We keep getting asked for a proper gilt carriage clock: a large mechanical travelling clock, glazed on all four sides, for collectors who want something on the mantel that still works when they carry it to the bedroom. It should show hours, minutes and the day of the month. It should strike hours and quarters, and give the last hour and quarter again whenever someone asks in the dark. The owner must be able to choose between the full strike at every quarter, the hour on the hour only with quarters in between, and silence. It also needs an alarm that can be set and wound without finding the key.

Keep it within 170 mm wide, 125 deep and 290 high, handle up, and under 7 kg. The dial should be at least 80 mm across. One winding must last 7 days on the fullest strike. Customers already own No. 5 clock keys (3.5 mm square), so use that, and never ask for more than 2 N m at the key. The front should open at least 100 degrees so a hand gets in. I'd like it within two minutes a week once regulated, indoors, 5 to 35 °C. People snatch these up by the handle, so allow for a 150 N pull.

We'll make 60 a year. Works cost has to stay under about €4,500, or the shop price stops making sense. Remember what we are: a small clock workshop. Our gear hobs are all involute, none finer than module 0.3, and two clockmakers put everything together by hand.

**Design reasoning**

## What a week of full striking asks

At every quarter the clock strikes the hour and the quarters. The hours add up to 78 in twelve hours, so a day has 4 × 156 + 24 × (1 + 2 + 3) = 768 strokes. The strike, not the timekeeping, empties the spring. I size for eight days, so a late winding does no harm.

The other loads are a 150 N snatch at the handle, 2 N m at the key, and being carried while running. The last rules out a pendulum.

## One spring or two

| Choice | Options | Outcome |
|---|---|---|
| Power | Two barrels of this size side by side | Two 66.7 mm wheels need 133.4 mm, and the side panes stand 133.2 apart. A wider case would hold them, but weighs more, and the barrel parts double |
| | Two in tandem | 27.6 mm more depth, where the limit leaves 14 |
| | Two smaller barrels | Fit, but double the arbor, click, spring and winding square |
| | **One spring, both ends working** | Chosen for cost |
| Strike count | Count wheel | Steps on at every strike, so a repeat puts it out of order |
| | **Racks and snails** | Read the hands' position each time, so it can repeat |
| Escapement | Made here | Fine pivots and jewels at 60 a year |
| | **Bought lever platform** | Runs in any position, and saves labour |
| Case ornament | Cast | Patterns and clean-up for small batches |
| | **Carved from bar** | No patterns to pay for |

The spring's outer end drives the barrel and the time. Its inner end drives the strike through ratchet and click.

- Time: the barrel turns once in 11 × 6.25 = 68.75 h, or 2.8 turns in eight days.
- Strike: the arbor gives 11 × 10 × 8 = 880 turns of the gathering pallet. 8 × 768 / 880 = 7.0 turns.

That is 9.8 turns out of about 15. The spring is 24 × 0.45 × 3050 mm and loses 2π × 205,000 × 24 × 0.45³ / 12 / 3050 = 77 N mm a turn. I estimate 1,460 N mm fully wound, which leaves about 705 after eight days. At 2 N m the 3.5 mm key square sees 2,000 / (0.208 × 3.5³) = 224 MPa, against about 375 in shear for 42CrMo4 tempered to a yield of 650.

## Trains cut with the hobs we have

From centre arbor to escape pinion the ratio is 8 × 8 × 75/8 = 600. With 15 escape teeth that is 18,000 beats an hour. The last pair is module 0.3, our finest, so the platform is ordered with a pinion to match, and its slotted screw holes set the mesh.

Involute pinions of 20 degrees undercut below 17 teeth. A profile shift of 0.4 nearly cures that at 10 leaves, and the wheels take the opposite shift to keep the centres.

The minute wheel reduces 3 × 4 = 12:1 to the hour hand. A further 2:1 moves a 31-tooth date disc once a day. Plain marks would move without naming the day, so the disc is engraved with the numerals 1 to 31. Two figures take 3.2 mm of the 4 mm window. The same key turns the disc from the back.

## Counting hours and quarters with one train

An hour rack and a quarter rack share a stud, a hook and a gathering pallet. The hook's nose holds the hour teeth, then the quarter teeth, then falls behind both and locks the train. Each pallet turn lifts the hammer of the 54 mm bell. During the quarters the pallet also draws the hour rack past its rest and lets it go, which works the hammer of the 34 mm bell. So a quarter sounds ting-tang without a third train.

A wedge with three steps, 6.9, 5.75 and 2 mm high, lies between let-off lever and lifting piece. The selector slides it to pass all the lift, part of it, or none. The repeat button turns the lifting arbor directly, so it works at every setting.

## An alarm wound from outside

A cord leaves at the case's left edge. Seven turns of its drum wind a small spring, and 7 × 24 teeth give 168 hammer blows. The hammer's arm is bent to and fro each time, so it is spring steel with 3 mm radii at both ends of the stem.

## A case that can be picked up

Base and top frame are the same hollow band. Solid ones would add about 1.6 kg each and bring the clock to 9.2 kg. Four identical pillars stand on M4 rods. Two steady pins at each end stop a pillar turning when an open door rests on it.

At 150 N:
- handle bar: 150 × 75 / 4 / 30 mm³ = 94 MPa, where even soft C360 yields at about 125;
- handle pin: 75 N × 2.75 mm / 1.53 mm³ = 135 MPa, against about 250 for an unhardened pin;
- top plate, 2 mm, taking a strip 43 mm wide, 36 across its holes, between rods 86 apart: 75 × 86 / 4 / 24 mm³ = 67 MPa, without the prying of a pull about 9 mm inboard of each block's one screw. That must be worked out, and the sheet's temper chosen to suit.

In depth, the works from bell screw to centre arbor take 86.7 of the 89 mm between the door panes.

## Materials and processes at 60 a year

| Pieces | Material | Process and what it asks |
|---|---|---|
| Frames, pillars, doors, handle, blocks | Brass C360, gilt | Milled; round inside corners, but for the door openings, which are filed square |
| Feet, cups, cones, mounts, knobs | Brass C360, gilt | Turned or milled; relief without undercuts |
| Top and bottom plates | Brass C260 sheet, gilt | Cut and drilled |
| Movement plates | Brass C360 | Drilled and reamed in one setting; stock hole sizes |
| Barrel, great wheel, pipes, cams, snails | Brass C360 | Turned or milled, toothed ones hobbed |
| Train wheels | Brass C260 sheet | Blanked, hobbed |
| Pinion arbors | Tool steel O1 | Turned, hobbed, hardened; arbor below the root |
| Barrel arbor, studs, selector, pallet | 42CrMo4 | Turned or milled |
| Racks, hook, clicks, alarm anchor | 16MnCr5 | Milled, case-hardened; tooth roots rounded to 0.5 or more |
| Long hammer arms | Spring steel | Laser cut, reamed |
| Hands | C45, blackened | Hour and alarm hands milled with their collets; minute hand laser cut |
| Mask; dial and date disc | Brass C360, gilt; silvered | Cut, engraved |
| Bells | Phosphor bronze | Turned from bar |

Bought: platform, mainsprings, glass, cork strip, ball plungers, tie rods, spacers, screws, a nut, pins, clips and washers.

## Putting it together

1. Stand posts, trains, alarm work and barrel on the back plate; lower the front plate.
2. Fit platform, hammers and bells. Levers on the ends of arbors sit on collets with set screws, so the movement comes apart again.
3. Fit strike work, motion work, date work, mask, dial and hands.
4. Pin mounts to the base, screw the movement down, and stand the pillars.
5. Fit bottom plate and feet, side panes, doors, top frame, top plate with handle, cups and cones.
6. Run for a week and regulate.

## Check against the brief

| Target | Verdict |
|---|---|
| 170 × 125 × 290 mm | Met: 153 over the feet, 111 over feet and knobs, 259 with handle up |
| 7 kg | Met: 5.95 kg |
| Dial 80 mm | Met: 90 |
| 7 days, full strike | Met on turns; force to be tested |
| No. 5 key, 2 N m | Square met; about 1.46 N m estimated, to be tested |
| Front opens 100° | Met: 119° |
| Two minutes a week | Not shown. That is 17 s a day, and a plain steel balance spring drifts about 11 s a day per °C, so the platform's order must add a compensating one. Then to be tested, 5 to 35 °C |
| 150 N at the handle | Handle bar and pin met by the sums above; top plate open until its prying is worked out; pull test to follow |
| Three strike settings | Drawn, as the wedge's three steps; to be proved by the trials below |
| Repeat whenever asked | Missed for part of each hour |
| Alarm set and wound without key | Met: set by its hand on the dial, wound by the cord; ringing time open |
| Day of the month | Met: numerals 1 to 31, 2.8 mm high |
| €4,500 | Not costed: quotes and the two clockmakers' hours must be added up before release. Served by one mainspring, the bought platform, no casting patterns, and shared pieces such as four equal pillars and four equal train wheels |

A repeat asked for while the strike is preparing waits for the quarter, about 10 minutes an hour on full strike, and in the last four minutes of the hour it can miscount. Before release the quarter snail must get a surprise piece, at more hand fitting, and the strike a let-off that needs no warning, so that the hour snail can step at the hour and not minutes ahead. The model still lacks both the surprise piece and this let-off. Trials at all three strike settings must show that the racks land before the pallet gathers.

Weak spots:
- The strike will be slow on the eighth day.
- The alarm lasts only about 3 seconds by estimate, and its cord pulls lightly at first, about 4 N. It must ring longer, by a heavier hammer or a longer cord and spring; how long is still to be asked.
- Case edges are drawn sharp and must be broken by hand before gilding.

design.py (build123d, millimetres) builds the pieces and their assembly, and ends with product, the parts list, where each made piece names the folder of its shop programs. Its other words: bodies: what moves as one, the first standing still; joins: how the copies of a body hold; joints: a tree, each at 0 in the pose drawn; after: joints that move first; holds_by: the pair that keeps a setting, or hand, or load; stops: copies that meet at the end of a range; couples: gears, screws, belts and cables; followers: pushed along until they touch; springs: their two ends; cables: drawn only; order: each copy with the way it comes from, and how far; show: about six seconds of the product at work; pushed: stays until it is moved on; bends: pressed aside as the other moves; limbs: a latch, tab or flap that bends as part of its piece; yearly: how many are made in a year; spec: the ratings, loads, sizes and flows of such a product. Part 1 of 4:

FILE: design.py
"""Gilt carriage clock: eight-day lever movement with grande sonnerie, repeat, pull-wind alarm and date."""
from functools import cache
from math import acos, asin, atan2, cos, degrees, pi, radians, sin, sqrt, tan

from build123d import *


UP, DOWN = (Align.CENTER, Align.CENTER, Align.MIN), (Align.CENTER, Align.CENTER, Align.MAX)
CUT = Mode.SUBTRACT
PITCH = {1.6: 0.35, 2: 0.4, 2.5: 0.45, 3: 0.5, 4: 0.7}  # ISO metric coarse threads
RELIEF = 0.9  # the groove that a turned thread runs out in
FIT, RUN = 0.02, 0.05  # on diameter: a press fit's interference, a running fit's play
DOWEL, HANDLE_DOWEL = 2 - FIT, 2.5 - FIT  # undersize reamers, for ISO 2338 pins that are pressed in


def polar(r, angle):
    return Vector(r, 0).rotate(Axis.Z, angle)


def bearing(a, b):
    return degrees(atan2((b - a).Y, (b - a).X))


def corner_angle(a, b, opposite):
    return degrees(acos((a * a + b * b - opposite * opposite) / (2 * a * b)))


def meet(a, ra, b, rb):
    """The point ra from a and rb from b, on the left of the line from a to b."""
    return a + polar(ra, bearing(a, b) + corner_angle(ra, (b - a).length, rb))


def grazing(a, b, gap):
    """The bearing of the line from a that passes b at a gap, on its left."""
    return bearing(a, b) + degrees(asin(gap / (b - a).length))


def at(r, angle, radius=0):
    """A corner of an outline, by radius and angle."""
    return polar(r, angle).X, polar(r, angle).Y, radius


# ---- Case
CASE_W, CASE_D, LEDGE, LEDGE_T = 142, 98, 2, 2
FOOT_D, FOOT_H, BUN_H = 25, 10, 7.5
FRAME_H, DECK_T, WALL, BOSS_W, BOSS_D = 20, 3, 4, 26, 13  # deck, wall and bosses
PILLAR_W, PILLAR_D, PILLAR_H = 14, 10, 169
BASE_Z = FOOT_H + LEDGE_T
DECK_Z = BASE_Z + FRAME_H
CEILING_Z = DECK_Z + PILLAR_H
ROOF_Z = CEILING_Z + FRAME_H + LEDGE_T
MID_Z, BAND_MID = DECK_Z + PILLAR_H / 2, (FRAME_H - LEDGE_T) / 2
TIE_X, TIE_Y, TIE_HOLE = 64, 43, 4.5  # ISO 273 clearance for M4
TIES = [(sx * TIE_X, sy * TIE_Y) for sy in (-1, 1) for sx in (-1, 1)]
STEADY_X, STEADY_Y = 4.3, 2.5  # two pins square each end of a pillar
STEADY_PINS = [(x + side * STEADY_X, y * (1 + STEADY_Y / TIE_Y)) for x, y in TIES for side in (-1, 1)]
FLUTE_R, FLUTE_DEEP, FRONT_FLUTES, SIDE_FLUTES = 1.25, 0.7, (-2.4, 0.8, 4), (-3.8, -0.8)
CABLES, CABLE_PITCH = 116, 1.4
CABLE_Z = [(k - (CABLES - 1) / 2) * CABLE_PITCH for k in range(CABLES)]
GROOVE_X, GROOVE_W, GROOVE_DEEP = 4, 3, 2.5
DIMPLE_R, DIMPLE_DEEP, DIMPLE_PITCH = 1.25, 0.2, 1.7
MOUNT_LONG, MOUNT_SHORT, MOUNT_T, MOUNT_PIN, ROSETTE_R = 66, 46, 1, 21, 8
SPRING_PIN_D, SPRING_PIN_L, MOUNT_HOLE = 2, 10, 1.8  # two ISO 8752 pins hold each mount, and give where its holes stray
COLLAR_D, COLLAR_H, CUP_D, CUP_H, CUP_LEAVES, CUP_SEAT = 11.5, 3.5, 20.5, 12, 8, 4.5
EGG_D, EGG_H, EGG_WAIST = 17.5, 24.5, 10.5
HANDLE_W, HANDLE_H, HANDLE_BAR, HANDLE_AXIS, HANDLE_FOLD = 80, 32, 5, 4, 92.7
BLOCK_L, BLOCK_W, BLOCK_H, BLOCK_SCREW = 16, 10, 7.5, 11
WAVE = 0.5  # a wave washer's working height
BLOCK_X = HANDLE_W / 2 + WAVE
DOOR_W, DOOR_H, BAR_W, BAR_T = CASE_W - 2 * PILLAR_W - 0.6, PILLAR_H - 2 * WAVE, 8, 5
DOOR_BACK, DOOR_OPEN = -CASE_D / 2 + 4.5, 119
REBATE_W, REBATE_T, HINGE_IN, HINGE_DEEP, CLIP_IN, KNOB_IN, KNOB_THREAD = 3, 2.2, 3.5, 2.6, 3, 3, 4.5  # rebate and pins
HINGE_PIN_L, HINGE_HOLE = 8, 4.5  # the pins reach under the bars' crown
KNOB_NECK, KNOB_FLATS = 1.5, 3.2  # a spanner takes the knob's neck
BED_L, BED_W, BED_T = 80, 2, 1  # the cork strips that the panes are bedded in
PANE_W, PANE_H = (size - 2 * (BAR_W - REBATE_W + BED_T) for size in (DOOR_W, DOOR_H))
SIDE_PANE_W, SIDE_PANE_H = CASE_D - 2 * (PILLAR_D - GROOVE_DEEP + BED_T), PILLAR_H - BED_T
HINGE = Vector(HINGE_IN - DOOR_W / 2, DOOR_BACK - HINGE_DEEP)
CLIPS, KNOB = [Vector(0, side * (DOOR_H / 2 - CLIP_IN)) for side in (-1, 1)], Vector(DOOR_W / 2 - KNOB_IN, 0)
DOOR_STOP = Vector(DOOR_W / 2 - BAR_W / 2, DOOR_BACK + 1)
CATCH, CATCH_L, CATCH_BALL, CATCH_STROKE, CATCH_ENTRY = Vector(49, DOOR_BACK - 2), 7, 1.5, 0.4, 3.2  # a ball plunger under each door
LEAD_IN = (0.35, 0.6)  # 30 degrees, where the door rides onto the ball
PLUNGER_X, PLUNGER_BALL, PLUNGER_SEAT, PLUNGER_TRAVEL = 62, 4, 3.6, 2.1
BEAD, BEAD_D = Vector(-47, -95), 6
CORD_HOLE, CORD_BUSH, CORD_SEAT, CORD_BORE = Vector(-34, 2.5), 6, 5, 2.5
CORD_EYE, EYE_SEAT, EYE_Z = Vector(-69, -12), 4, FOOT_H - 3.5  # it stops the bead at the case's edge

# ---- Movement: x to the right and y up from the dial's centre, z forward from the front plate's face
DIAL_Z, FRONT_Y = 143, -15.5
PLATE_W, PLATE_TOP, PLATE_T, GAP, END_PLAY = 100, 57, 2.5, 40, 0.25
PLATE_BOTTOM = DECK_Z - DIAL_Z
FORE, AFT, BACK = -PLATE_T, -PLATE_T - GAP, -2 * PLATE_T - GAP  # the plates' inner faces, the back plate's outer face
FORE_END, AFT_END = FORE - END_PLAY / 2, AFT + END_PLAY / 2  # the arbors' shoulders
POST_D, POST_SPIGOT, SPIGOT_THREAD, POST_FLATS = 8, 4.5, 6, 5
POSTS = [Vector(sx * x, y) for x, y in ((42, PLATE_BOTTOM + POST_D / 2), (24, 52)) for sx in (-1, 1)]
PIVOT_HOLE, PIVOT, SHANK, SEAT, WHEEL_T, OIL_SINK = 1, 0.9, 2.6, 3, 1.5, 0.5
FLY_HOLE, FLY_PIVOT = 0.7, 0.6  # fine, as the fly's friction counts 64 times at the pallet
COLLET_D, COLLET_SEAT, COLLET_L, COLLET_SCREW, SET_SCREW_L = 7, 4, 5.2, 3.2, 2.5  # levers outside the plates are set, and taken off, by a set screw

# Gears: module, teeth, profile shift. Barrel 69 h a turn; centre to escape pinion 600:1; motion work 12:1; day wheel 2:1.
SHIFT, BACKLASH, TOPPING = 0.4, 0.04, 0.25
GREAT, INTER_PINION = (0.6, 110, -SHIFT), (0.6, 10, SHIFT)
WHEEL_100, WHEEL_80, WHEEL_75 = ((0.4, z, -SHIFT) for z in (100, 80, 75))
PINION, CENTRE_PINION, CANNON, MINUTE_PINION, DATE_PINION = ((0.4, z, SHIFT) for z in (10, 16, 25, 20, 50))
FOURTH_WHEEL, ESCAPE_PINION = (0.3, 75, -SHIFT), (0.3, 8, SHIFT)  # the finest hob; the platform is ordered with this pinion


def apart(a, b):
    return a[0] * (a[1] + b[1]) / 2


def tip_d(gear):
    return gear[0] * (gear[1] + 2 + 2 * gear[2] - 2 * TOPPING * (gear[1] <= 10))


STEP = apart(WHEEL_80, PINION)
CENTRE, BARREL = Vector(0, 0), Vector(0, -51)
INTER = meet(BARREL, apart(GREAT, INTER_PINION), CENTRE, apart(WHEEL_100, CENTRE_PINION))
THIRD = polar(STEP, 153)
FOURTH = THIRD + polar(STEP, 135)
ESCAPE = FOURTH + polar(apart(FOURTH_WHEEL, ESCAPE_PINION), 90)
MINUTE, DAY = polar(apart(WHEEL_75, CANNON), -72), polar(apart(WHEEL_100, DATE_PINION), -129)
PLATFORM_SCREWS, PLATFORM_HOLE = [ESCAPE + Vector(x, y) for x in (-7, 31) for y in (-8, 8)], 10

# Barrel and click work. One spring drives both trains: 2.8 turns of the barrel and 7 of the arbor in 8 days, out of 15.
BARREL_D, BARREL_BORE, BARREL_BACK, BARREL_FRONT, BARREL_END = 63.5, 60, AFT + 3.1, -11.8, 1.5
CORE_D, JOURNAL, WINDING_PIVOT, KEY_SQUARE, RATCHET_SQUARE = 12, 7, 5, 3.5, 5.5  # for a No. 5 clock key
MAINSPRING, ALARM_SPRING = (24, 0.45, 27), (5, 0.15, 16)  # width, thickness, coils as fitted
NECK, ALARM_NECK = MAINSPRING[1] + 0.15, ALARM_SPRING[1] + 0.15  # the room under the hooks' heads
CLICK_Z, GREAT_T, RATCHET_T, RATCHET_R, RATCHET_TEETH = -8.7, 3, 2, 7.5, 18
CLICK_AT, CLICK_SCREW = Vector(7.6, 8.5), polar(11, -110)
LET_DOWN, LET_DOWN_D = Vector(9.5, 13), 4  # a pin through front plate and great wheel presses the click's tail, to let the spring down

# Planes under the dial: lifting piece, hook and cam, quarter rack and snail, hour rack, star wheel, hour snail, its tail
LEVER_T, LIFT_Z, HOOK_Z, QUARTER_Z, RACK_Z, STAR_Z, SNAIL_Z, LEAF_Z = 1.2, 0.3, 2.1, 3.6, 5.3, 6.9, 8.1, 10
DETENT_Z, HOUR_Z, DAY_Z, CAM_Z, MASK_Z = 10.8, 12, 14.3, 16.7, 18.2  # alarm detent, hour wheel, day wheel, alarm cam, mask
MASK_W, MASK_T, DIAL_D, DIAL_T, HAND_T, HAND_GAP, HOUR_T, ALARM_DROP = 116, 1.5, 90, 1, 0.8, 0.65, 1, 0.8
DIAL_FACE = MASK_Z + MASK_T + DIAL_T
ALARM_HAND_Z = DIAL_FACE + WAVE
HOUR_HAND_Z = ALARM_HAND_Z + HAND_T + HAND_GAP
MINUTE_HAND_Z = HOUR_HAND_Z + HAND_T + ALARM_DROP + HAND_GAP
CENTRE_D, CANNON_D, HOUR_D, ALARM_D, HOUR_SEAT, MINUTE_SEAT, CAM_SQUARE, HAND_SQUARE = 2, 3.6, 5.2, 7, 7, 4.2, 6, 3
ALARM_COLLET, HOUR_COLLET, HOUR_COLLET_Z, CANNON_BEARING = 8.1, 6.4, DIAL_FACE + 0.5, 18  # collets cut in one with the hands
HOUR_END, HOUR_NECK, HOUR_LEAD, HOUR_BOSS, HOUR_SLIT_W = HOUR_HAND_Z + HAND_T, 4.8, (0.03, 0.5), 8, 1
CANNON_SHOULDER, HOUR_SHAKE, CAM_GAP = 6, 0.3, 0.6  # pushed back, the hour pipe stands solid after HOUR_SHAKE + CANNON_Z, before its hand meets the alarm cam
CANNON_Z, CLUTCH_D, CLUTCH_WIRE, CLUTCH_Z, CLUTCH_L = 0.2, 4.6, 0.7, 0.7, 4.5  # 20 N press the minute hand on its collet
HAND_PIN, HAND_PIN_Z, DOME_D, DOME_T = 0.8, MINUTE_HAND_Z + HAND_T + 1.3, 5.5, 1.6
MINUTES, HOURS, ALARM_HOURS = 52, 1, 6.4
MINUTE_TURN, HOUR_TURN, ALARM_TURN = -6 * MINUTES, -30 * HOURS - MINUTES / 2, -30 * ALARM_HOURS
DIAL_SCREWS, DIAL_SINK, MASK_SINK = [polar(42.5, a) for a in range(0, 360, 90)], 2.6, 4.5
BATON_W, MARK_DEEP = 1.5, 0.3
RINGS, FIELD, TRACK, BATON, RAYS, VEE = [6 + 1.25 * k for k in range(21)], (5, 32), (41, 44), (33.5, 39.5), 18, 0.2
MASK_PITCH, TURNING_DEEP = 1.4, 0.12
DATE_R, DATE_TIP, DAYS, DAY_PIN, WINDOW, BUSH_D, DISC_BORE = 23, 27.5, 31, 6.5, 4, 10, 11
JUMPER_SCREW, SETTER, SETTER_TEETH = Vector(33, -21), BARREL + polar(36.5, -29.5), 12  # the key sets the date from the back

# Strike. An hour rack and a quarter rack share a stud, a pallet and a hook. The hook's nose sinks in three steps:
# it holds the hour teeth, then falls off that rack's end into the quarter teeth, then off their end to lock the train.
RACK, PALLET_WAY, STUD_D, STUD_SEAT = Vector(-8.5, 28.5), -25, 3, 2.5
RACK_R, RACK_PITCH, RACK_TAIL, RACK_REST = 45, 2.8, 22, 45
QUARTER_R, QUARTER_PITCH, QUARTER_TAIL, QUARTER_REST, NIB_D = 46.5, 4, 24, 35.3, 2
RACK_END, NOTCH_R, NOSE_D = PALLET_WAY + 9.5, 48.6, 0.9
GATHER_R, PALLET_TAIL, PALLET_SQUARE, LOCK, DRAW = 1.7, 5.8, 1.7, 0.8, 3
PALLET = RACK + polar(RACK_R + 0.45 - GATHER_R, PALLET_WAY)
NOSE_WAY = RACK_END + 0.58
NOSE, HOOK = RACK + polar(NOTCH_R - 0.5, NOSE_WAY), RACK + Vector(46.3, 28).rotate(Axis.Z, NOSE_WAY)
LEVER_WAY, LEVER_REACH = bearing(HOOK, PALLET), (PALLET - HOOK).length
LOCK_SLOPE = tan(atan2(PALLET_TAIL - LOCK / 2, LEVER_REACH) + radians(DRAW))  # the locking faces lean so that the train draws the hook in
PIN = PALLET + polar(STEP, LEVER_WAY - 180 / PINION[1])
SECOND = meet(PIN, apart(WHEEL_100, PINION), BARREL, apart(GREAT, INTER_PINION))
FIFTH = PALLET + polar(STEP, 125)
FLY = FIFTH + polar(STEP, 140)
FLY_L, FLY_W, FLY_COIL, FLY_WIRE, FLY_COIL_L = 20, 8, 4, 0.3, 4.5
STAR, STAR_TIP, STAR_SQUARE, STAR_PIN = Vector(12.5, 17), 9.3, 4.4, 11.9  # the hour snail's wheel, which jumps on 3.5 minutes before the hour, ahead of the warning
LEAF_T, LEAF_BEND, TAB_W, TAB_DROP, LEAF_EYE = 0.3, 1.2, 1.5, 1.5, 4.4
STAR_JUMPER_WAY, JUMPER_T, JUMPER_W, SNAIL_WEB = bearing(STAR, CENTRE) + 157, 0.8, 0.5, 0.4
STAR_JUMPER = STAR + Vector(7, -35).rotate(Axis.Z, STAR_JUMPER_WAY)

# Let-off. The cam lifts the let-off lever, that the selector's wedge, and that the lifting piece and the hook. The wedge's three
# steps give the whole lift (grande sonnerie), one that frees the hour rack only on the high lobe (petite), and none (silence).
CAM_BASE, CAM_LOW, CAM_HIGH, CAM_NOSE, WEDGE_STEPS, BOSS = 7.5, 9.9, 10.6, 123, (6.9, 5.75, 2), 3
CAM_RAMP, CAM_CREST = 6.5, 1.5  # degrees for each mm of rise, and on the crest: steep, as a repeat must wait while the warning is in
WEDGE_LANDS = ((-1.2, 1.7), (4.6, 7.7), (9.3, 12.4))  # along the wedge; the toe stays on the middle one for all the play of its notch
LET_OFF, HEEL, PUSH = (Vector(p).rotate(Axis.Z, CAM_NOSE - 90) for p in ((-33, 9), (31, 12.6), (49, 14.5)))
SELECTOR, SELECTOR_R, SELECTOR_WAY, SELECTOR_STEP = Vector(-23, 22.5), 27, 187, 20
NOTCH_TIP, NOTCH_ROOT, NOTCH_WAY = 9, 7.4, 180  # a jumper lies in one of three notches on the selector
SELECTOR_JUMPER = SELECTOR + Vector(NOTCH_TIP + 0.6, 25).rotate(Axis.Z, NOTCH_WAY)
WEDGE = SELECTOR + polar(15, -47)
WEDGE_WAY, WEDGE_L = grazing(WEDGE, HEEL, BOSS), 35.5
TOE = WEDGE + Vector(WEDGE_L, WEDGE_STEPS[0] + 0.2).rotate(Axis.Z, WEDGE_WAY)
LIFTER, WARNING_R, FULL_LIFT, REPEAT_LIFT = Vector(47, 52), 8, 9.4, 8.2  # the warning is in from 1.1 degrees, the train is unlocked at 2.2, the quarter rack falls at 4.3, the hour rack at 6.6
WARNING_WAY = grazing(LIFTER, FIFTH, WARNING_R + 0.4)

# Hammers. The star lifts the one for the large bell at each turn of the pallet. During the quarters the pallet also draws
# the hour rack a tooth past its rest and lets it go, and that works the one for the small bell: ting-tang.
STAR_R, STAR_TEETH, TAIL_L, TAIL_Z = 9, 8, 13.2, -8.7
HAMMER, TING, TING_PIN = PIN + polar(STAR_R + TAIL_L - 0.6, -12), Vector(46.5, 20.5), RACK + polar(44, RACK_END + 8.7)
HAMMER_L, HEAD_D, BELL_D, BELL_H, BELL_WALL, BELL_Z, ARM_W = 38, 8, 54, 8, 1.5, BACK - 3, 1.5
ARM_BLEND = 3  # the alarm bends its hammer's arm to and fro, so the stem runs smoothly into hub and eye
TING_L, TING_HEAD_D, SMALL_BELL_D, SMALL_BELL_WALL, SMALL_BELL = 24, 6, 34, 0.8, Vector(24, 40)
WIRE_EYE, WIRE_HOOK, WIRE_NECK, WIRE_KINK = 1.45, 190, 4, 10
WIRE, WIRE_LEG, RACK_WIRE, RACK_LEG = 0.5, 26, 0.7, 45  # each rack's spring bears twice the rack's weight, even at its lowest step

# Alarm: 170 mm of cord at 4 to 9 N wind seven turns, for 168 blows
ALARM, ALARM_R, ALARM_TEETH, ANCHOR_SPAN, ANCHOR_SWING = Vector(-38, -18), 16, 24, 5.5, 5
ANCHOR_HALF = 180 * ANCHOR_SPAN / ALARM_TEETH
ANCHOR_UP = ALARM_R / cos(radians(ANCHOR_HALF))
ANCHOR = ALARM + polar(ANCHOR_UP, 106)
DRUM_D, DRUM_BORE, DRUM_BACK, DRUM_FLOOR, CORD_R, ALARM_CORE = 23, 20, -28, -22.5, 3.5, 6
ALARM_PIN, NOTCH_W, RAMP_L = polar(5.8, 90), 2.6, 2.2
DETENT_END, DETENT_ROOT, DETENT_TOE, DETENT_TIP, DETENT_WAY = 50, 42, -35.5, -38.5, -42
DETENT_W, DETENT_T, DETENT_BEND, DETENT_EYE, DETENT_FOOT = 8, 0.8, 2, HOUR_SEAT + 0.8, Vector(47.5, 0)
DETENT_SCREW = DETENT_FOOT.rotate(Axis.Z, DETENT_WAY)
BELL = meet(HAMMER, 49, ANCHOR, 49)
BLOW = corner_angle(HAMMER_L, 49, (BELL_D + HEAD_D) / 2)  # a hammer's angle to the bell's centre as it strikes
HAMMER_WAY, ALARM_HAMMER_WAY = bearing(HAMMER, BELL) - BLOW - 0.2, bearing(ANCHOR, BELL) - BLOW - ANCHOR_SWING
TING_WAY = bearing(TING, SMALL_BELL) + corner_angle(TING_L, (SMALL_BELL - TING).length, (SMALL_BELL_D + TING_HEAD_D) / 2) + 0.2
BANKINGS = [pivot + polar(r, way) + polar(1 + ARM_W / 2, way + side) for pivot, r, way, side in ((HAMMER, 14, HAMMER_WAY, 90), (ANCHOR, 14, ALARM_HAMMER_WAY - ANCHOR_SWING, -90), (TING, 8, TING_WAY, -90))]
LIFT_BANKING = PUSH + polar(1 + BOSS / 2, bearing(LIFTER, PUSH) + 90)


def wire_seat(tip, way, leg=WIRE_LEG, hand=1):
    """The screw, the turn and the tip of a wire spring whose leg points that way and presses to its right, or else to its left."""
    turn = way + hand * WIRE_KINK
    return tip - polar(leg, way) - Vector(WIRE_NECK, hand * WIRE_EYE).rotate(Axis.Z, turn), turn, tip


def wire_on(lug, d, way, wire=WIRE, leg=WIRE_LEG, hand=1):
    """The same for one that lies along a round lug."""
    return wire_seat(lug + Vector(1.5, hand * (d + wire) / 2).rotate(Axis.Z, way), way, leg, hand)


SHORT_SPACER, SPACER, LONG_SPACER, LUG_D, PAD_D = 2, 4, 7, 2, 5  # the spacers hold each wire spring well up on its lug
HOOK_LUG, QUARTER_LUG, RACK_PAD, TING_LUG = polar(5, 155), polar(7, 128), polar(6.5, 211), polar(5.5, 120)
HOOK_SPRING, QUARTER_SPRING = wire_on(HOOK + HOOK_LUG, LUG_D, -3), wire_on(RACK + QUARTER_LUG, LUG_D, -26)
RACK_SPRING, TING_SPRING = wire_on(RACK + RACK_PAD, PAD_D, 69, RACK_WIRE, RACK_LEG), wire_on(TING + TING_LUG, LUG_D, -65, hand=-1)
HAMMER_SPRING = wire_seat(HAMMER + Vector(5, -0.2 - ARM_W / 2).rotate(Axis.Z, HAMMER_WAY), -47)

# Holes in the plates: place, diameter. The tapped ones are metric coarse
PIVOTS = [(p, PIVOT_HOLE) for p in (THIRD, FOURTH, FIFTH)] + [(FLY, FLY_HOLE)] + [(p, 2) for p in (INTER, SECOND, PIN, HAMMER, TING, ANCHOR, LIFTER)]
FRONT_PIVOTS, BACK_PIVOTS = PIVOTS + [(CENTRE, 2.5), (PALLET, 2.5)], PIVOTS + [(CENTRE, 2), (PALLET, PIVOT_HOLE)]
SHARED_HOLES = [(BARREL, WINDING_PIVOT), (SETTER, WINDING_PIVOT), (ALARM, 3)] + [(p, POST_SPIGOT) for p in POSTS]
FRONT_HOLES = FRONT_PIVOTS + SHARED_HOLES + [(p, STUD_SEAT) for p in (HOOK, SELECTOR, LET_OFF, RACK, STAR, MINUTE, DAY)] + [(LIFT_BANKING, DOWEL)]

BACK_HOLES = BACK_PIVOTS + SHARED_HOLES + [(p, DOWEL) for p in BANKINGS]
FRONT_TAPPED = [(p, 2) for p in (HOOK_SPRING[0], QUARTER_SPRING[0], RACK_SPRING[0], STAR_JUMPER, SELECTOR_JUMPER, DETENT_SCREW)]

BACK_TAPPED = [(p, 2) for p in (HAMMER_SPRING[0], TING_SPRING[0], *PLATFORM_SCREWS)] + [(p, 2.5) for p in (BELL, SMALL_BELL)]


# ---- Sketches and features that several pieces share
def outline(*corners):
    """A face through corners (x, y), or (x, y, radius) where they are rounded."""
    with BuildSketch() as face:
        with BuildLine():
            FilletPolyline([tuple(c)[:2] for c in corners], radius=[(*c, 0)[2] for c in corners], close=True)
        make_face()
    return face.sketch


def around(pitch, count):
    """A face whose edge is one pitch, repeated."""
    return Face(Wire([edge.rotate(Axis.Z, 360 * k / count) for k in range(count) for edge in pitch.edges()]))


def toothed(count, *corners):
    """A wheel from the corners (r, angle, radius) of one tooth, starting at a sharp one."""
    points = [at(*c) for c in (*corners, (corners[0][0], corners[0][1] + 360 / count))]
    with BuildLine() as pitch:
        FilletPolyline([p[:2] for p in points], radius=[p[2] for p in points[1:-1]])
    return around(pitch, count)


@cache
def gear(module, teeth, shift):
    """Involute teeth of 20 degrees, the first on +X."""
    pressure, tip = radians(20), tip_d((module, teeth, shift)) / 2
    base, root = module * teeth / 2 * cos(pressure), module * (teeth / 2 + shift - 1.25)
    half = (pi / 2 + 2 * shift * tan(pressure) - BACKLASH / module) / teeth + tan(pressure) - pressure
    start = max(base, root)
    flank = [(r, degrees(half - tan(acos(base / r)) + acos(base / r))) for r in (start, (start + tip) / 2, tip)]
    with BuildLine() as pitch:
        for side in (1, -1):
            ThreePointArc([polar(r, side * a) for r, a in flank])
            if root < base:
                Line(polar(root, side * flank[0][1]), polar(base, side * flank[0][1]))
        RadiusArc(polar(tip, flank[2][1]), polar(tip, -flank[2][1]), tip)
        Line(polar(root, flank[0][1]), polar(root, 360 / teeth - flank[0][1]))
    return around(pitch, teeth)


def layer(face, z0, z1, mode=Mode.ADD):
    extrude(face.moved(Pos(0, 0, z0)), z1 - z0, dir=(0, 0, 1), mode=mode)


def turned(z, *steps, mode=Mode.ADD):
    """Round steps (diameter, end) along Z, from z."""
    for d, end in steps:
        with Locations((0, 0, (z + end) / 2)):
            Cylinder(d / 2, abs(end - z), mode=mode)
        z = end


def holes(*places):
    """Through holes (place, diameter)."""
    for size in {d for _, d in places}:
        with Locations([place for place, d in places if d == size]):
            Hole(size / 2, depth=60)


def dimples(places):
    """Marks of a ball cutter: its centre, and the way that each mark faces."""
    with Locations([Plane(centre, z_dir=-way) for centre, way in places]):
        Sphere(DIMPLE_R, arc_size1=52, align=None, mode=CUT)


def blind(face, d, deep):
    """A drilled hole into a face, given as a plane, or into several."""
    with Locations(face):
        Cylinder(d / 2, deep, align=DOWN, mode=CUT)


def bar(a, b, width):
    with Locations((a + b) / 2):
        SlotCenterToCenter((b - a).length, width, rotation=bearing(a, b))


def bars(width, *points):
    for a, b in zip(points, points[1:]):
        bar(a, b, width)


def pip(place, d):
    with BuildSketch() as face:
        with Locations(place):
            Circle(d / 2)
    return face.sketch


def pad(a, da, b, db):
    """Two circles and what lies between them."""
    way, side = bearing(a, b), degrees(acos((da - db) / 2 / (b - a).length))
    with BuildSketch() as face:
        with BuildLine():
            first, second = CenterArc(a, da / 2, way + side, 360 - 2 * side), CenterArc(b, db / 2, way - side, 2 * side)
            Line(first @ 1, second @ 0)
            Line(second @ 1, first @ 0)
        make_face()
    return face.sketch


def radial(r, way, z):
    return Plane(polar(r, way) + Vector(0, 0, z), z_dir=polar(1, way))


def diamond(across):
    """A square with its corners on X and Y."""
    with BuildSketch() as face:
        Rectangle(across, across, rotation=45)
    return face.sketch


def square(across, z0, z1):
    """Cuts four flats."""
    layer(pip(CENTRE, 2 * across) - diamond(across), z0, z1, CUT)


def broached(part, across):
    with BuildPart() as piece:
        add(part)
        layer(diamond(across), -1, 10, CUT)
    return piece.part


def plate(face, thickness, *bores):
    with BuildPart() as piece:
        layer(face, 0, thickness)
        holes(*bores)
    return piece.part


def stepped(z, *steps, bore=0):
    with BuildPart() as piece:
        turned(z, *steps)
        if bore:
            Hole(bore / 2)
    return piece.part


# ---- Case
def stipple():
    """The dimples on a frame's front band (x, z), but for those under the mount."""
    rows = [(x * DIMPLE_PITCH + row % 2 * DIMPLE_PITCH / 2, BAND_MID + row * 1.5) for row in range(-5, 6) for x in range(-41, 42 - row % 2)]
    return [(x, z) for x, z in rows if abs(z - BAND_MID) > 5.5 - abs(x) / 12]


MOUNT_FACES = [Plane(polar(reach / 2, way) + Vector(0, 0, BAND_MID), polar(1, way + 90), polar(1, way)) for way, reach in ((-90, CASE_D), (90, CASE_D), (0, CASE_W), (180, CASE_W))]


def hollow():
    x, y = CASE_W / 2 - WALL, CASE_D / 2 - WALL
    bx, by = CASE_W / 2 - BOSS_W, CASE_D / 2 - BOSS_D
    quarter = [(x, by, 5.5), (bx, by, 3), (bx, y, 5.5)]
    return outline(*[(sx * a, sy * b, r) for sx, sy in ((1, 1), (-1, 1), (-1, -1), (1, -1)) for a, b, r in quarter[::sx * sy]])


@cache
def frame():
    """Base and top frame: a hollow band with its ledge, open side down."""
    with BuildPart() as piece:
        Box(CASE_W, CASE_D, FRAME_H, align=UP)
        with Locations((0, 0, FRAME_H)):
            Box(CASE_W + 2 * LEDGE, CASE_D + 2 * LEDGE, LEDGE_T, align=DOWN)
        layer(hollow(), 0, FRAME_H - DECK_T, CUT)
        holes(*[(p, TIE_HOLE) for p in TIES])
        blind([face * Pos(side * MOUNT_PIN, 0) for face in MOUNT_FACES for side in (-1, 1)], SPRING_PIN_D, WALL)
        blind([(*p, FRAME_H) for p in STEADY_PINS], DOWEL, 4)
        dimples([((x, -CASE_D / 2 - DIMPLE_R + DIMPLE_DEEP, z), Vector(0, -1, 0)) for x, z in stipple()])
    return piece.part


BASE_PINS, TOP_PINS = (HINGE, -HINGE, DOOR_STOP, -DOOR_STOP), (Vector(-HINGE.X, HINGE.Y), Vector(HINGE.X, -HINGE.Y))
MOVEMENT_SCREWS = [(p.X, FRONT_Y + PLATE_T + GAP / 2) for p in POSTS[:2]]


def make_base():
    with BuildPart() as piece:
        add(frame())
        holes(*[(p, 3.4) for p in MOVEMENT_SCREWS], (CORD_HOLE, CORD_SEAT), (CATCH, 3), (-CATCH, 3))
        blind([Plane(side * CATCH, z_dir=(0, 0, -1)) for side in (-1, 1)], CATCH_ENTRY, FRAME_H - CATCH_L - 1)
        blind([p + Vector(0, 0, FRAME_H) for p in BASE_PINS], DOWEL, HINGE_HOLE)
    return piece.part


def make_top_frame():
    with BuildPart() as piece:
        add(frame())
        holes(((-PLUNGER_X, 0), 2.1))
        blind([p + Vector(0, 0, FRAME_H) for p in TOP_PINS], DOWEL, HINGE_HOLE)
    return piece.part


def case_plate(*bores):
    with BuildSketch() as face:
        Rectangle(CASE_W + 2 * LEDGE, CASE_D + 2 * LEDGE)
    return plate(face.sketch, LEDGE_T, *[(p, TIE_HOLE) for p in TIES], *bores)


def make_bottom_plate():
    return case_plate((CORD_HOLE, CORD_BUSH + 0.4), (CORD_EYE, EYE_SEAT), (CATCH, CATCH_ENTRY), (-CATCH, CATCH_ENTRY))


def make_top_plate():
    with BuildPart() as piece:
        add(case_plate(*[((side * (BLOCK_X + BLOCK_SCREW), 0), 3.4) for side in (-1, 1)]))
        with Locations((PLUNGER_X, 0, LEDGE_T)):
            CounterSinkHole(1.05, PLUNGER_SEAT / 2, counter_sink_angle=90)
    return piece.part


PILLAR_MID = Vector(CASE_W / 2 - PILLAR_W / 2 - TIE_X, TIE_Y + PILLAR_D / 2 - CASE_D / 2)


def make_pillar():
    """The front right one, about its tie rod; turned over, it fits the other corners."""
    with BuildPart() as piece:
        with Locations(PILLAR_MID):
            Box(PILLAR_W, PILLAR_D, PILLAR_H)
        with Locations((GROOVE_X, PILLAR_MID.Y + PILLAR_D / 2)):
            Box(GROOVE_W, 2 * GROOVE_DEEP, PILLAR_H, mode=CUT)
        with BuildSketch(Plane.XZ, mode=Mode.PRIVATE) as section:
            with Locations([(0, z) for z in CABLE_Z]):
                Circle(FLUTE_R)
            split(bisect_by=Plane.YZ)
        flute, out = revolve(section.sketch, mode=Mode.PRIVATE), FLUTE_R - FLUTE_DEEP
        with Locations([(x, PILLAR_MID.Y - PILLAR_D / 2 - out) for x in FRONT_FLUTES] + [(PILLAR_MID.X + PILLAR_W / 2 + out, y) for y in SIDE_FLUTES]):
            add(flute, mode=CUT)
        for end in (Plane.XY, Plane.YX):
            blind(end.offset(PILLAR_H / 2), 4, 10)
            blind([Plane(end.offset(PILLAR_H / 2).origin + (side * STEADY_X, -STEADY_Y), z_dir=end.z_dir) for side in (-1, 1)], 2 + FIT, 4)
    return piece.part


def make_foot():
    with BuildPart() as piece:
        with BuildSketch(Plane.XZ):
            add(outline((0, 0), (FOOT_D / 2, 0, 3.5), (FOOT_D / 2, BUN_H, 3.5), (4.5, BUN_H, 1), (4.5, FOOT_H), (0, FOOT_H)))
        revolve()
        blind(Plane.XY.offset(FOOT_H), 4, 7.5)
    return piece.part


EGG_ARCS = [((4, 0), (7.5, 4.8), (EGG_D / 2, EGG_WAIST)), ((EGG_D / 2, EGG_WAIST), (7.6, 17), (4.2, 22.6)), ((4.2, 22.6), (2.3, 24), (0, EGG_H))]


def egg():
    with BuildPart() as piece:
        with BuildSketch(Plane.XZ):
            with BuildLine():
                for arc in EGG_ARCS:
                    ThreePointArc(arc)
                Polyline((0, EGG_H), (0, 0), (4, 0))
            make_face()
        revolve()
        blind(Plane.YX, 4, 9)
    return piece.part


def egg_dimples():
    """The centre of each dimple's ball, and the way that the dimple faces."""
    side, out = Wire([Edge.make_three_point_arc(*arc) for arc in EGG_ARCS]), []
    for row in range(2, 15):
        p, t = side @ (1 - row * 1.55 / side.length), side % (1 - row * 1.55 / side.length)
        count = round(2 * pi * p.X / DIMPLE_PITCH)
        for k in range(count):
            turn = 360 * (k + 0.25 + row % 2 / 2) / count
            normal = polar(t.Y, turn) + Vector(0, 0, -t.X)
            out.append((polar(p.X, turn) + Vector(0, 0, p.Y) + normal * (DIMPLE_R - DIMPLE_DEEP), normal))
    return out


def make_cone():
    """Cones, cups and mounts are carved from the solid, not cast by lost wax"""
    with BuildPart() as piece:
        add(egg())
        dimples(egg_dimples())
    return piece.part


def cup_blank():
    with BuildPart() as piece:
        with BuildSketch(Plane.XZ):
            Polygon((0, 0), (COLLAR_D / 2, 0), (COLLAR_D / 2, COLLAR_H), (CUP_D / 2, CUP_H - 0.5), (CUP_D / 2, CUP_H), (9.2, CUP_H), (7, 8), (4.3, CUP_SEAT), (0, CUP_SEAT), align=None)
        revolve()
        Hole(2.1)
    return piece.part


def cup_star():
    half = 180 / CUP_LEAVES
    return toothed(CUP_LEAVES, (CUP_D / 2 + 0.3, 0), (9.6, half * 0.55, 3), (7.4, half, 0.8), (9.6, half * 1.45, 3))


SEAM_W = 1.5
CUP_CUTS = {"seams": (180 / CUP_LEAVES, Vector(COLLAR_D / 2 + 0.8, 0, COLLAR_H), Vector(8.6, 0, 8.5)), "midribs": (0, Vector(6.8, 0, 4.5), Vector(9.3, 0, 8.8))}


def make_leaf_cup():
    with BuildPart() as piece:
        add(cup_blank())
        layer(cup_star(), 0, CUP_H, Mode.INTERSECT)
        with BuildSketch(mode=Mode.PRIVATE) as section:
            with Locations((1, 0)):
                SlotCenterToCenter(2, SEAM_W)
        for way, start, end in CUP_CUTS.values():
            with PolarLocations(0, CUP_LEAVES, way):
                add(Solid.extrude(section.face().moved(Pos(start)), end - start), mode=CUT)
    return piece.part


@cache
def leaf(length, width, height):
    """A pointed leaf along +X with a midrib, on its ground."""
    across, down = (length**2 - width**2) / (4 * width), (length**2 / 4 - height**2) / (2 * height)
    with BuildPart() as piece:
        for side, mode in ((1, Mode.ADD), (-1, Mode.INTERSECT)):
            with Locations((length / 2, side * across, MOUNT_T - down)):
                Sphere(sqrt(length**2 / 4 + across**2 + down**2), rotation=(0, 90, 0), mode=mode)
        split(bisect_by=Plane.XY.offset(MOUNT_T - 0.05))
    return piece.part


def mount(reach, sprays):
    """A rosette between scrolls, and a stem with sprays of leaves (x, size) each way."""
    leaves = [(polar(0.5, a), a, ROSETTE_R - 0.9, 3.4, 2.2) for a in range(-75, 90, 30)] + [(Vector(reach - 7.3, 0), 0, 7, 3.4, 1.6)]
    for x, size in sprays:
        leaves += [(Vector(x + ahead * size, side * 0.3), side * way, long * size, 0.42 * size, high * size) for side in (-1, 1) for ahead, way, long, high in ((-0.2, 62, 0.68, 0.17), (0, 30, 1, 0.22))]
        leaves += [(Vector(x + 0.05 * size, 0), 0, 0.9 * size, 0.45 * size, 0.26 * size)]
    scrolls = [(11, side * 3.9) for side in (-1, 1)]
    with BuildSketch() as ground:
        Circle(ROSETTE_R + 0.1)
        bar(CENTRE, Vector(reach - 5, 0), 2.6)
        with Locations(scrolls):
            Circle(3.7)
        for root, way, length, width, _ in leaves[6:]:
            with Locations(root + polar(length / 2, way)):
                Ellipse(length / 2 + 0.2, width / 2 + 0.15, rotation=way)
    with BuildPart() as half:
        layer(Face(ground.face().outer_wire()), 0, MOUNT_T)
        with Locations([(*p, MOUNT_T - 0.1) for p in scrolls]):
            Torus(2.6, 0.85)
        with Locations([(*p, MOUNT_T - 1) for p in scrolls]):
            add(Solid.make_sphere(2.3, angle1=10))
        with Locations((reach / 2, 0, MOUNT_T + 0.1)):
            Cylinder(0.9, reach - 12, rotation=(0, 90, 0))
        add([Pos(root) * Rot(0, 0, way) * leaf(*size) for root, way, *size in leaves])
        split(bisect_by=Plane.YZ)
        blind(Plane.YX * Pos(0, MOUNT_PIN), SPRING_PIN_D, MOUNT_HOLE)
    with BuildPart() as piece:
        add(half.part)
        mirror(about=Plane.YZ)
        with Locations((0, 0, MOUNT_T)):
            Torus(ROSETTE_R - 0.8, 0.7)
        with Locations((0, 0, 2)):
            add(Solid.make_sphere(2, angle1=-40))
    return piece.part


def make_long_mount():
    return mount(MOUNT_LONG, [(16.5, 10), (25.5, 9.5), (34, 9), (42, 8), (49, 7), (55, 5.5)])


def make_short_mount():
    return mount(MOUNT_SHORT, [(16.5, 10), (25.5, 8.5), (33, 7)])


def make_handle():
    x, r = HANDLE_W / 2, HANDLE_BAR / 2
    face = outline((-x, -r), (-x + HANDLE_BAR, -r), (-x + HANDLE_BAR, HANDLE_H - 6, 1), (x - HANDLE_BAR, HANDLE_H - 6, 1), (x - HANDLE_BAR, -r), (x, -r), (x, HANDLE_H), (-x, HANDLE_H))
    with BuildPart() as piece:
        layer(face, -r, r)
        for side in (-1, 1):
            blind(Plane((side * x, 0, 0), z_dir=(side, 0, 0)), HANDLE_DOWEL, HANDLE_BAR)
    return piece.part


def make_handle_block():
    with BuildPart() as piece:
        Box(BLOCK_L, BLOCK_W, BLOCK_H, align=(Align.MIN, Align.CENTER, Align.MIN))
        blind(Plane.ZY * Pos(HANDLE_AXIS, 0), 2.6, 5.5)
        blind(Plane.YX * Pos(0, BLOCK_SCREW), 3, 5.6)
    return piece.part


BAR_CROWN = ((0, BAR_T - 1.2), (3.8, BAR_T), (BAR_W, BAR_T - 1.4))


def make_door():
    """Its back on z = 0. The four mitred bars are cut as one frame"""
    with BuildPart() as piece:
        with BuildSketch(Plane.YZ * Pos(-DOOR_H / 2, 0)):
            with BuildLine():
                ThreePointArc(BAR_CROWN)
                Polyline(BAR_CROWN[2], (BAR_W, 0), (LEAD_IN[0], 0), (0, LEAD_IN[1]), BAR_CROWN[0])
            make_face()
        with BuildLine() as edge:
            Polyline((0, -DOOR_H / 2), *[(sx * DOOR_W / 2, sy * DOOR_H / 2) for sx, sy in ((1, -1), (1, 1), (-1, 1), (-1, -1))], close=True)
        sweep(path=edge.wire(), transition=Transition.RIGHT)
        with BuildSketch():
            RectangleRounded(DOOR_W - 2 * (BAR_W - REBATE_W), DOOR_H - 2 * (BAR_W - REBATE_W), 1.6)
        extrude(amount=REBATE_T, mode=CUT)
        holes(*[(p, 2) for p in (*CLIPS, KNOB)])
        for side in (-1, 1):
            blind(Plane((HINGE.X, side * DOOR_H / 2, HINGE_DEEP), z_dir=(0, side, 0)), 2.1, HINGE_HOLE)
        blind(Plane((CATCH.X, -DOOR_H / 2, DOOR_BACK - CATCH.Y), z_dir=(0, -1, 0)), 0.8 * CATCH_BALL, 1)
    return piece.part


def make_pane_clip():
    with BuildSketch() as face:
        bar(CENTRE, Vector(0, 2.5), 5)
    return plate(face.sketch, 0.5, (CENTRE, 2.2))


def make_knob():
    with BuildPart() as piece:
        turned(-KNOB_THREAD, (2, -RELIEF), (1.4, 0), (4, KNOB_NECK))
        square(KNOB_FLATS, 0, KNOB_NECK)
        with BuildSketch(Plane.XZ):
            add(outline((0, KNOB_NECK), (3.5, KNOB_NECK, 1.2), (3.5, 6, 2.6), (0, 6)))
        revolve()
    return piece.part


def pane(width, height, thick, edge, bevel):
    """Bevelled glass, its flat side on z = 0."""
    with BuildPart() as piece:
        Box(width, height, thick, align=UP)
        chamfer(piece.edges().group_by(Axis.Z)[-1], bevel, thick - edge, reference=piece.faces().sort_by(Axis.Z)[-1])
        with BuildSketch():
            RectangleRounded(width, height, 1.6)
        extrude(amount=thick, mode=Mode.INTERSECT)
    return piece.part


def pane_bed():
    """Along a pane's edge, on its +Y side."""
    with BuildPart() as piece:
        Box(BED_L, BED_T, BED_W, align=(Align.CENTER, Align.MIN, Align.MIN))
    return piece.part


PLUNGER_Z = DIAL_Z + LIFTER.Y + BOSS / 2 + 0.1  # its foot
PLUNGER_L, PLUNGER_CLIP = ROOF_Z + PLUNGER_TRAVEL + PLUNGER_BALL / sqrt(2) - PLUNGER_SEAT / 2 - PLUNGER_Z, ROOF_Z - LEDGE_T - 0.4 - PLUNGER_Z
COIL_D, COIL_WIRE, COIL_L = 3.2, 0.3, FRAME_H - DECK_T - 0.4


def make_repeat_plunger():
    with BuildPart() as piece:
        turned(0, (2, PLUNGER_CLIP - 0.1), (1.5, PLUNGER_CLIP + 0.4), (2, PLUNGER_L))
        with Locations((0, 0, PLUNGER_L)):
            Sphere(PLUNGER_BALL / 2)
    return piece.part


def coil(d, wire, length):
    return stepped(0, (d, length), bore=d - 2 * wire)


def make_plunger_spring():
    return coil(COIL_D, COIL_WIRE, COIL_L)


def make_cord_bush():
    with BuildPart() as piece:
        turned(FOOT_H - 1.5, (CORD_BUSH, DECK_Z - DECK_T), (CORD_SEAT + FIT, DECK_Z))
        holes((CENTRE, CORD_BORE))
        fillet(piece.edges().filter_by(GeomType.CIRCLE).group_by(SortBy.RADIUS)[0], 1)
    return piece.part


EYE_W, EYE_BORE, EYE_SINK = 4, 2, 3.4


def make_cord_eye():
    with BuildPart() as piece:
        turned(EYE_Z - 3, (7, FOOT_H), (EYE_SEAT + FIT, BASE_Z - 0.1))
        for way in (0, 180):
            with Locations(radial(EYE_W / 2, way, EYE_Z)):
                Box(7, 7, 3, align=UP, mode=CUT)
                CounterSinkHole(EYE_BORE / 2, EYE_SINK / 2, counter_sink_angle=90)
    return piece.part


def make_bead():
    with BuildPart() as piece:
        Sphere(BEAD_D / 2)
        Hole(0.75)
    return piece.part


# ---- Dial and hands
def vee(a, b, z, deep):
    """An engraved line of 90 degrees from a to b, in the face at z."""
    with BuildPart() as line:
        with BuildSketch(Plane(a + Vector(0, 0, z), (0, 0, 1), b - a)):
            Polygon((-deep, 0), (0.1, -deep - 0.1), (0.1, deep + 0.1), align=None)
        extrude(amount=(b - a).length)
    return line.part

def mask_lines():
    """Diagonal lines, each from edge to edge."""
    x, low, high = MASK_W / 2 + 1, PLATE_BOTTOM, PLATE_TOP + 1.5
    lines = [(low - x + k * MASK_PITCH * sqrt(2)) for k in range(2, round((high - low + 2 * x) / MASK_PITCH / sqrt(2)) - 1)]
    return [(Vector(max(-x, c - high), min(high, c + x)), Vector(min(x, c - low), max(low, c - x))) for c in lines]


def mask_blank():
    with BuildSketch() as face:
        with Locations((0, PLATE_BOTTOM + 0.5)):
            Rectangle(MASK_W, PLATE_TOP - PLATE_BOTTOM, align=(Align.CENTER, Align.MIN))
        with Locations(BARREL - Vector(0, DATE_R)):
            RectangleRounded(WINDOW, WINDOW, 0.55, mode=CUT)
        with Locations(SELECTOR):
            SlotArc(Edge.make_circle(SELECTOR_R, start_angle=SELECTOR_WAY - 2 * SELECTOR_STEP, end_angle=SELECTOR_WAY), 1.7, mode=CUT)
            with PolarLocations(SELECTOR_R, 3, SELECTOR_WAY, -3 * SELECTOR_STEP):
                Circle(1.25, mode=CUT)
    return face.sketch

def make_mask():
    with BuildPart() as piece:
        layer(mask_blank(), 0, MASK_T)
        holes((CENTRE, ALARM_COLLET + 0.1), (BARREL, BUSH_D), *[(p, 1.6) for p in DIAL_SCREWS])
        with Locations([p + Vector(0, 0, MASK_T) for p in (*POSTS, JUMPER_SCREW)]):
            CounterSinkHole(1.1, MASK_SINK / 2, counter_sink_angle=90)
        with BuildSketch(Plane(BARREL + Vector(0, -DATE_R, 0.3))):
            RectangleRounded(WINDOW, WINDOW, 0.55)
        extrude(amount=MASK_T, taper=-45, mode=CUT)
        lift = Vector(0, 0, MASK_T + DIMPLE_R - TURNING_DEEP)
        add([Solid.make_cylinder(DIMPLE_R, (b - a).length, Plane(a + lift, (0, 0, 1), b - a)) for a, b in mask_lines()], mode=CUT)
    return piece.part


def make_dial():
    with BuildPart() as piece:
        with BuildSketch(Plane.XZ):
            grooves = [(r + dr, DIAL_T - dz) for r in (FIELD[1], *TRACK) for dr, dz in ((-VEE, 0), (0, VEE), (VEE, 0))]
            Polygon((DIAL_D / 2, DIAL_T), (DIAL_D / 2, 0), (ALARM_COLLET / 2 + 0.1, 0), (ALARM_COLLET / 2 + 0.1, DIAL_T), *grooves, align=None)
            with Locations([(r, DIAL_T + DIMPLE_R - TURNING_DEEP) for r in RINGS]):
                Circle(DIMPLE_R, mode=CUT)
        revolve()
        for (r0, r1), count in ((FIELD, RAYS), (TRACK, 60)):
            with PolarLocations(0, count, 90):
                add(vee(Vector(r0, 0), Vector(r1, 0), DIAL_T, VEE - 0.02), mode=CUT)
        with BuildSketch(Plane.XY.offset(DIAL_T)):
            with PolarLocations(sum(BATON) / 2, 12):
                SlotCenterToCenter(BATON[1] - BATON[0], BATON_W)
        extrude(amount=-MARK_DEEP, mode=CUT)
        with Locations([p + Vector(0, 0, DIAL_T) for p in DIAL_SCREWS]):
            CounterSinkHole(0.85, DIAL_SINK / 2, counter_sink_angle=90)
    return piece.part


def hand(length, boss, bore=0, ring=None, ring_d=0, collet=None):
    """Face down, pointing along +Y; with a ring near its tip, or else with a forked tail."""
    with BuildSketch() as face:
        Circle(boss / 2)
        Polygon((-0.75, 0), (0.75, 0), (0.55, 0.8 * length), (0.2, length), (-0.2, length), (-0.55, 0.8 * length), align=None)
        if ring:
            with Locations((0, ring)):
                Circle(ring_d / 2)
                Circle(ring_d / 2 - 0.7, mode=CUT)
        else:
            add(outline((0.7, 0), (-0.7, 0), (-0.7, -11, 6), (-2.9, -15), (0, -13.2, 2), (2.9, -15), (0.7, -11, 6)))
    with BuildPart() as piece:
        layer(face.sketch, 0, HAND_T)
        if collet:
            turned(0, collet)
            Hole(bore / 2)
    return piece.part


def make_minute_hand():
    return broached(hand(41, 6.5, ring=33, ring_d=5.4), HAND_SQUARE)


def make_hour_hand(slit=True):
    """Collet and boss are slit at the tail, and spring onto the hour pipe's neck."""
    with BuildPart() as piece:
        add(hand(34, HOUR_BOSS, HOUR_NECK, 22, 6.6, (HOUR_COLLET, HOUR_END - HOUR_COLLET_Z)))
        if slit:
            with Locations((0, -HOUR_BOSS / 2)):
                Box(HOUR_SLIT_W, HOUR_BOSS, HOUR_END - HOUR_COLLET_Z, align=UP, mode=CUT)
    return piece.part


def make_alarm_hand():
    return hand(43, 9.5, ALARM_D, collet=(ALARM_COLLET, ALARM_HAND_Z + HAND_T - MASK_Z))


DOME_SLOT = HAND_PIN_Z - HAND_PIN / 2 - MINUTE_HAND_Z - HAND_T


def make_hand_collet():
    """The cross pin lies in its slot."""
    with BuildPart() as piece:
        turned(0, (DOME_D, DOME_T))
        fillet(piece.edges().group_by(Axis.Z)[-1], 1.3)
        Hole(CENTRE_D / 2)
        with Locations((0, 0, DOME_SLOT)):
            Box(6, 1, 1, align=UP, mode=CUT)
    return piece.part


def make_selector_pin():
    return stepped(HOOK_Z, (2 + FIT, SELECTOR_TOP), (2.3, MASK_Z - 0.5), (1.5, MASK_Z + MASK_T + 0.5), (2, DIAL_FACE + 5))


# ---- Plates and going train
def movement_plate(bores, opening, pivots, outside):
    with BuildSketch() as face:
        with Locations((0, PLATE_BOTTOM)):
            RectangleRounded(PLATE_W, PLATE_TOP - PLATE_BOTTOM, 1, align=(Align.CENTER, Align.MIN))
        add(opening, mode=CUT)
    with BuildPart() as piece:
        add(plate(face.sketch, PLATE_T, *bores))
        for place, d in pivots:
            with Locations(Plane(place + outside.origin, z_dir=outside.z_dir)):
                CounterSinkHole(d / 2, d / 2 + OIL_SINK, counter_sink_angle=90)
    return piece.part


def make_front_plate():
    slots = [SlotArc(Edge.make_circle(LET_DOWN.length, Plane(BARREL), way, way + 90), LET_DOWN_D) for way in (45, 165, 285)]
    return movement_plate(FRONT_HOLES + FRONT_TAPPED, slots, FRONT_PIVOTS, Plane.XY.offset(PLATE_T))


def make_back_plate():
    return movement_plate(BACK_HOLES + BACK_TAPPED, pip(ESCAPE, PLATFORM_HOLE), BACK_PIVOTS, Plane.YX)


def make_post():
    with BuildPart() as piece:
        turned(BACK + 0.2, (POST_SPIGOT - RUN, AFT), (POST_D, FORE), (POST_SPIGOT - RUN, -0.2))
        blind(Plane.XY.offset(-0.2), 3, 7.5)
        blind(Plane.YX.offset(-BACK - 0.2), 3, 7.5)
        with Locations(Plane.XZ * Pos(0, FORE - GAP / 2)):
            Hole(1.5)
    return piece.part


def make_mask_post():
    with BuildPart() as piece:
        turned(-SPIGOT_THREAD, (3, -1.3), (2.2, 0), (6, MASK_Z))
        square(POST_FLATS, MASK_Z - POST_FLATS, MASK_Z)
        blind(Plane.XY.offset(MASK_Z), 2, 5)
    return piece.part


def pinion(teeth, z, *steps, bore=0):
    """Round steps as for turned; the step whose diameter is None is the pinion."""
    with BuildPart() as piece:
        for d, end in steps:
            turned(z, (d, end)) if d else layer(gear(*teeth), z, end)
            z = end
        if bore:
            Hole(bore / 2)
    return piece.part


# The back face of each arbor's wheel
INTER_Z, CENTRE_Z, THIRD_Z, FOURTH_Z, PIN_Z, PALLET_Z, FIFTH_Z, FLY_Z = AFT + 0.5, AFT + 3.2, AFT + 6.2, AFT + 1.3, -7.2, -11, -13, -26
BACK_PIVOT, FRONT_PIVOT = (BACK + 0.3, (PIVOT, AFT_END)), (PIVOT, -0.3)
STOUT_BACK, STOUT_FRONT = (BACK + 0.3, (2 - RUN, AFT_END)), (2 - RUN, -0.3)
THIN_T = 1  # the fourth wheel and the warning wheel


def make_intermediate_arbor():
    return pinion(INTER_PINION, *STOUT_BACK, (4 + FIT, INTER_Z + 2), (None, INTER_Z + 6), (4, FORE_END), STOUT_FRONT)


def make_centre_arbor():
    with BuildPart() as piece:
        add(pinion(CENTRE_PINION, *STOUT_BACK, (None, CENTRE_Z), (SEAT + FIT, CENTRE_Z + 2), (2.9, FORE_END), (2.5 - RUN, CANNON_Z), (CENTRE_D - RUN, HAND_PIN_Z + 1.2)))
        with Locations(radial(0, 0, HAND_PIN_Z)):
            Hole(HAND_PIN / 2)
    return piece.part


def make_third_arbor():
    return pinion(PINION, *BACK_PIVOT, (SHANK, THIRD_Z - 3.5), (None, THIRD_Z), (SEAT + FIT, THIRD_Z + 2), (SHANK, FORE_END), FRONT_PIVOT)


def make_fourth_arbor():
    return pinion(PINION, *BACK_PIVOT, (SEAT + FIT, FOURTH_Z + THIN_T), (None, THIRD_Z + 2), (SHANK, FORE_END), FRONT_PIVOT)


def wheel(teeth, bore, thickness=WHEEL_T, pin=None):
    """A wheel, crossed out to four spokes, one of which may carry a pin."""
    with BuildSketch() as face:
        add(gear(*teeth))
        add(crossings(teeth), mode=CUT)
        if pin:
            add(pip(pin, 4.4))
    return plate(face.sketch, thickness, (CENTRE, bore), *[(pin, DOWEL)] * bool(pin))


def crossings(teeth):
    with BuildSketch() as windows:
        Circle(tip_d(teeth) / 2 - 2.25 * teeth[0] - 2)
        Circle(4.5, mode=CUT)
        for way in (0, 90):
            Rectangle(tip_d(teeth), 2, rotation=way, mode=CUT)
        fillet(windows.vertices(), 0.8)
    return windows.sketch


def make_intermediate_wheel():
    return wheel(WHEEL_100, 4, 2)


def make_train_wheel():
    return wheel(WHEEL_80, SEAT)


def make_fourth_wheel():
    return plate(gear(*FOURTH_WHEEL), THIN_T, (CENTRE, SEAT))


# ---- Barrel and click work
RATCHET_END, KEY_END = CLICK_Z - RATCHET_T - RUN, MASK_Z - 8
SPRING_Z, ALARM_SPRING_Z, HOOK_WAY = (BARREL_BACK + BARREL_FRONT) / 2, (DRUM_BACK + DRUM_FLOOR) / 2, 30
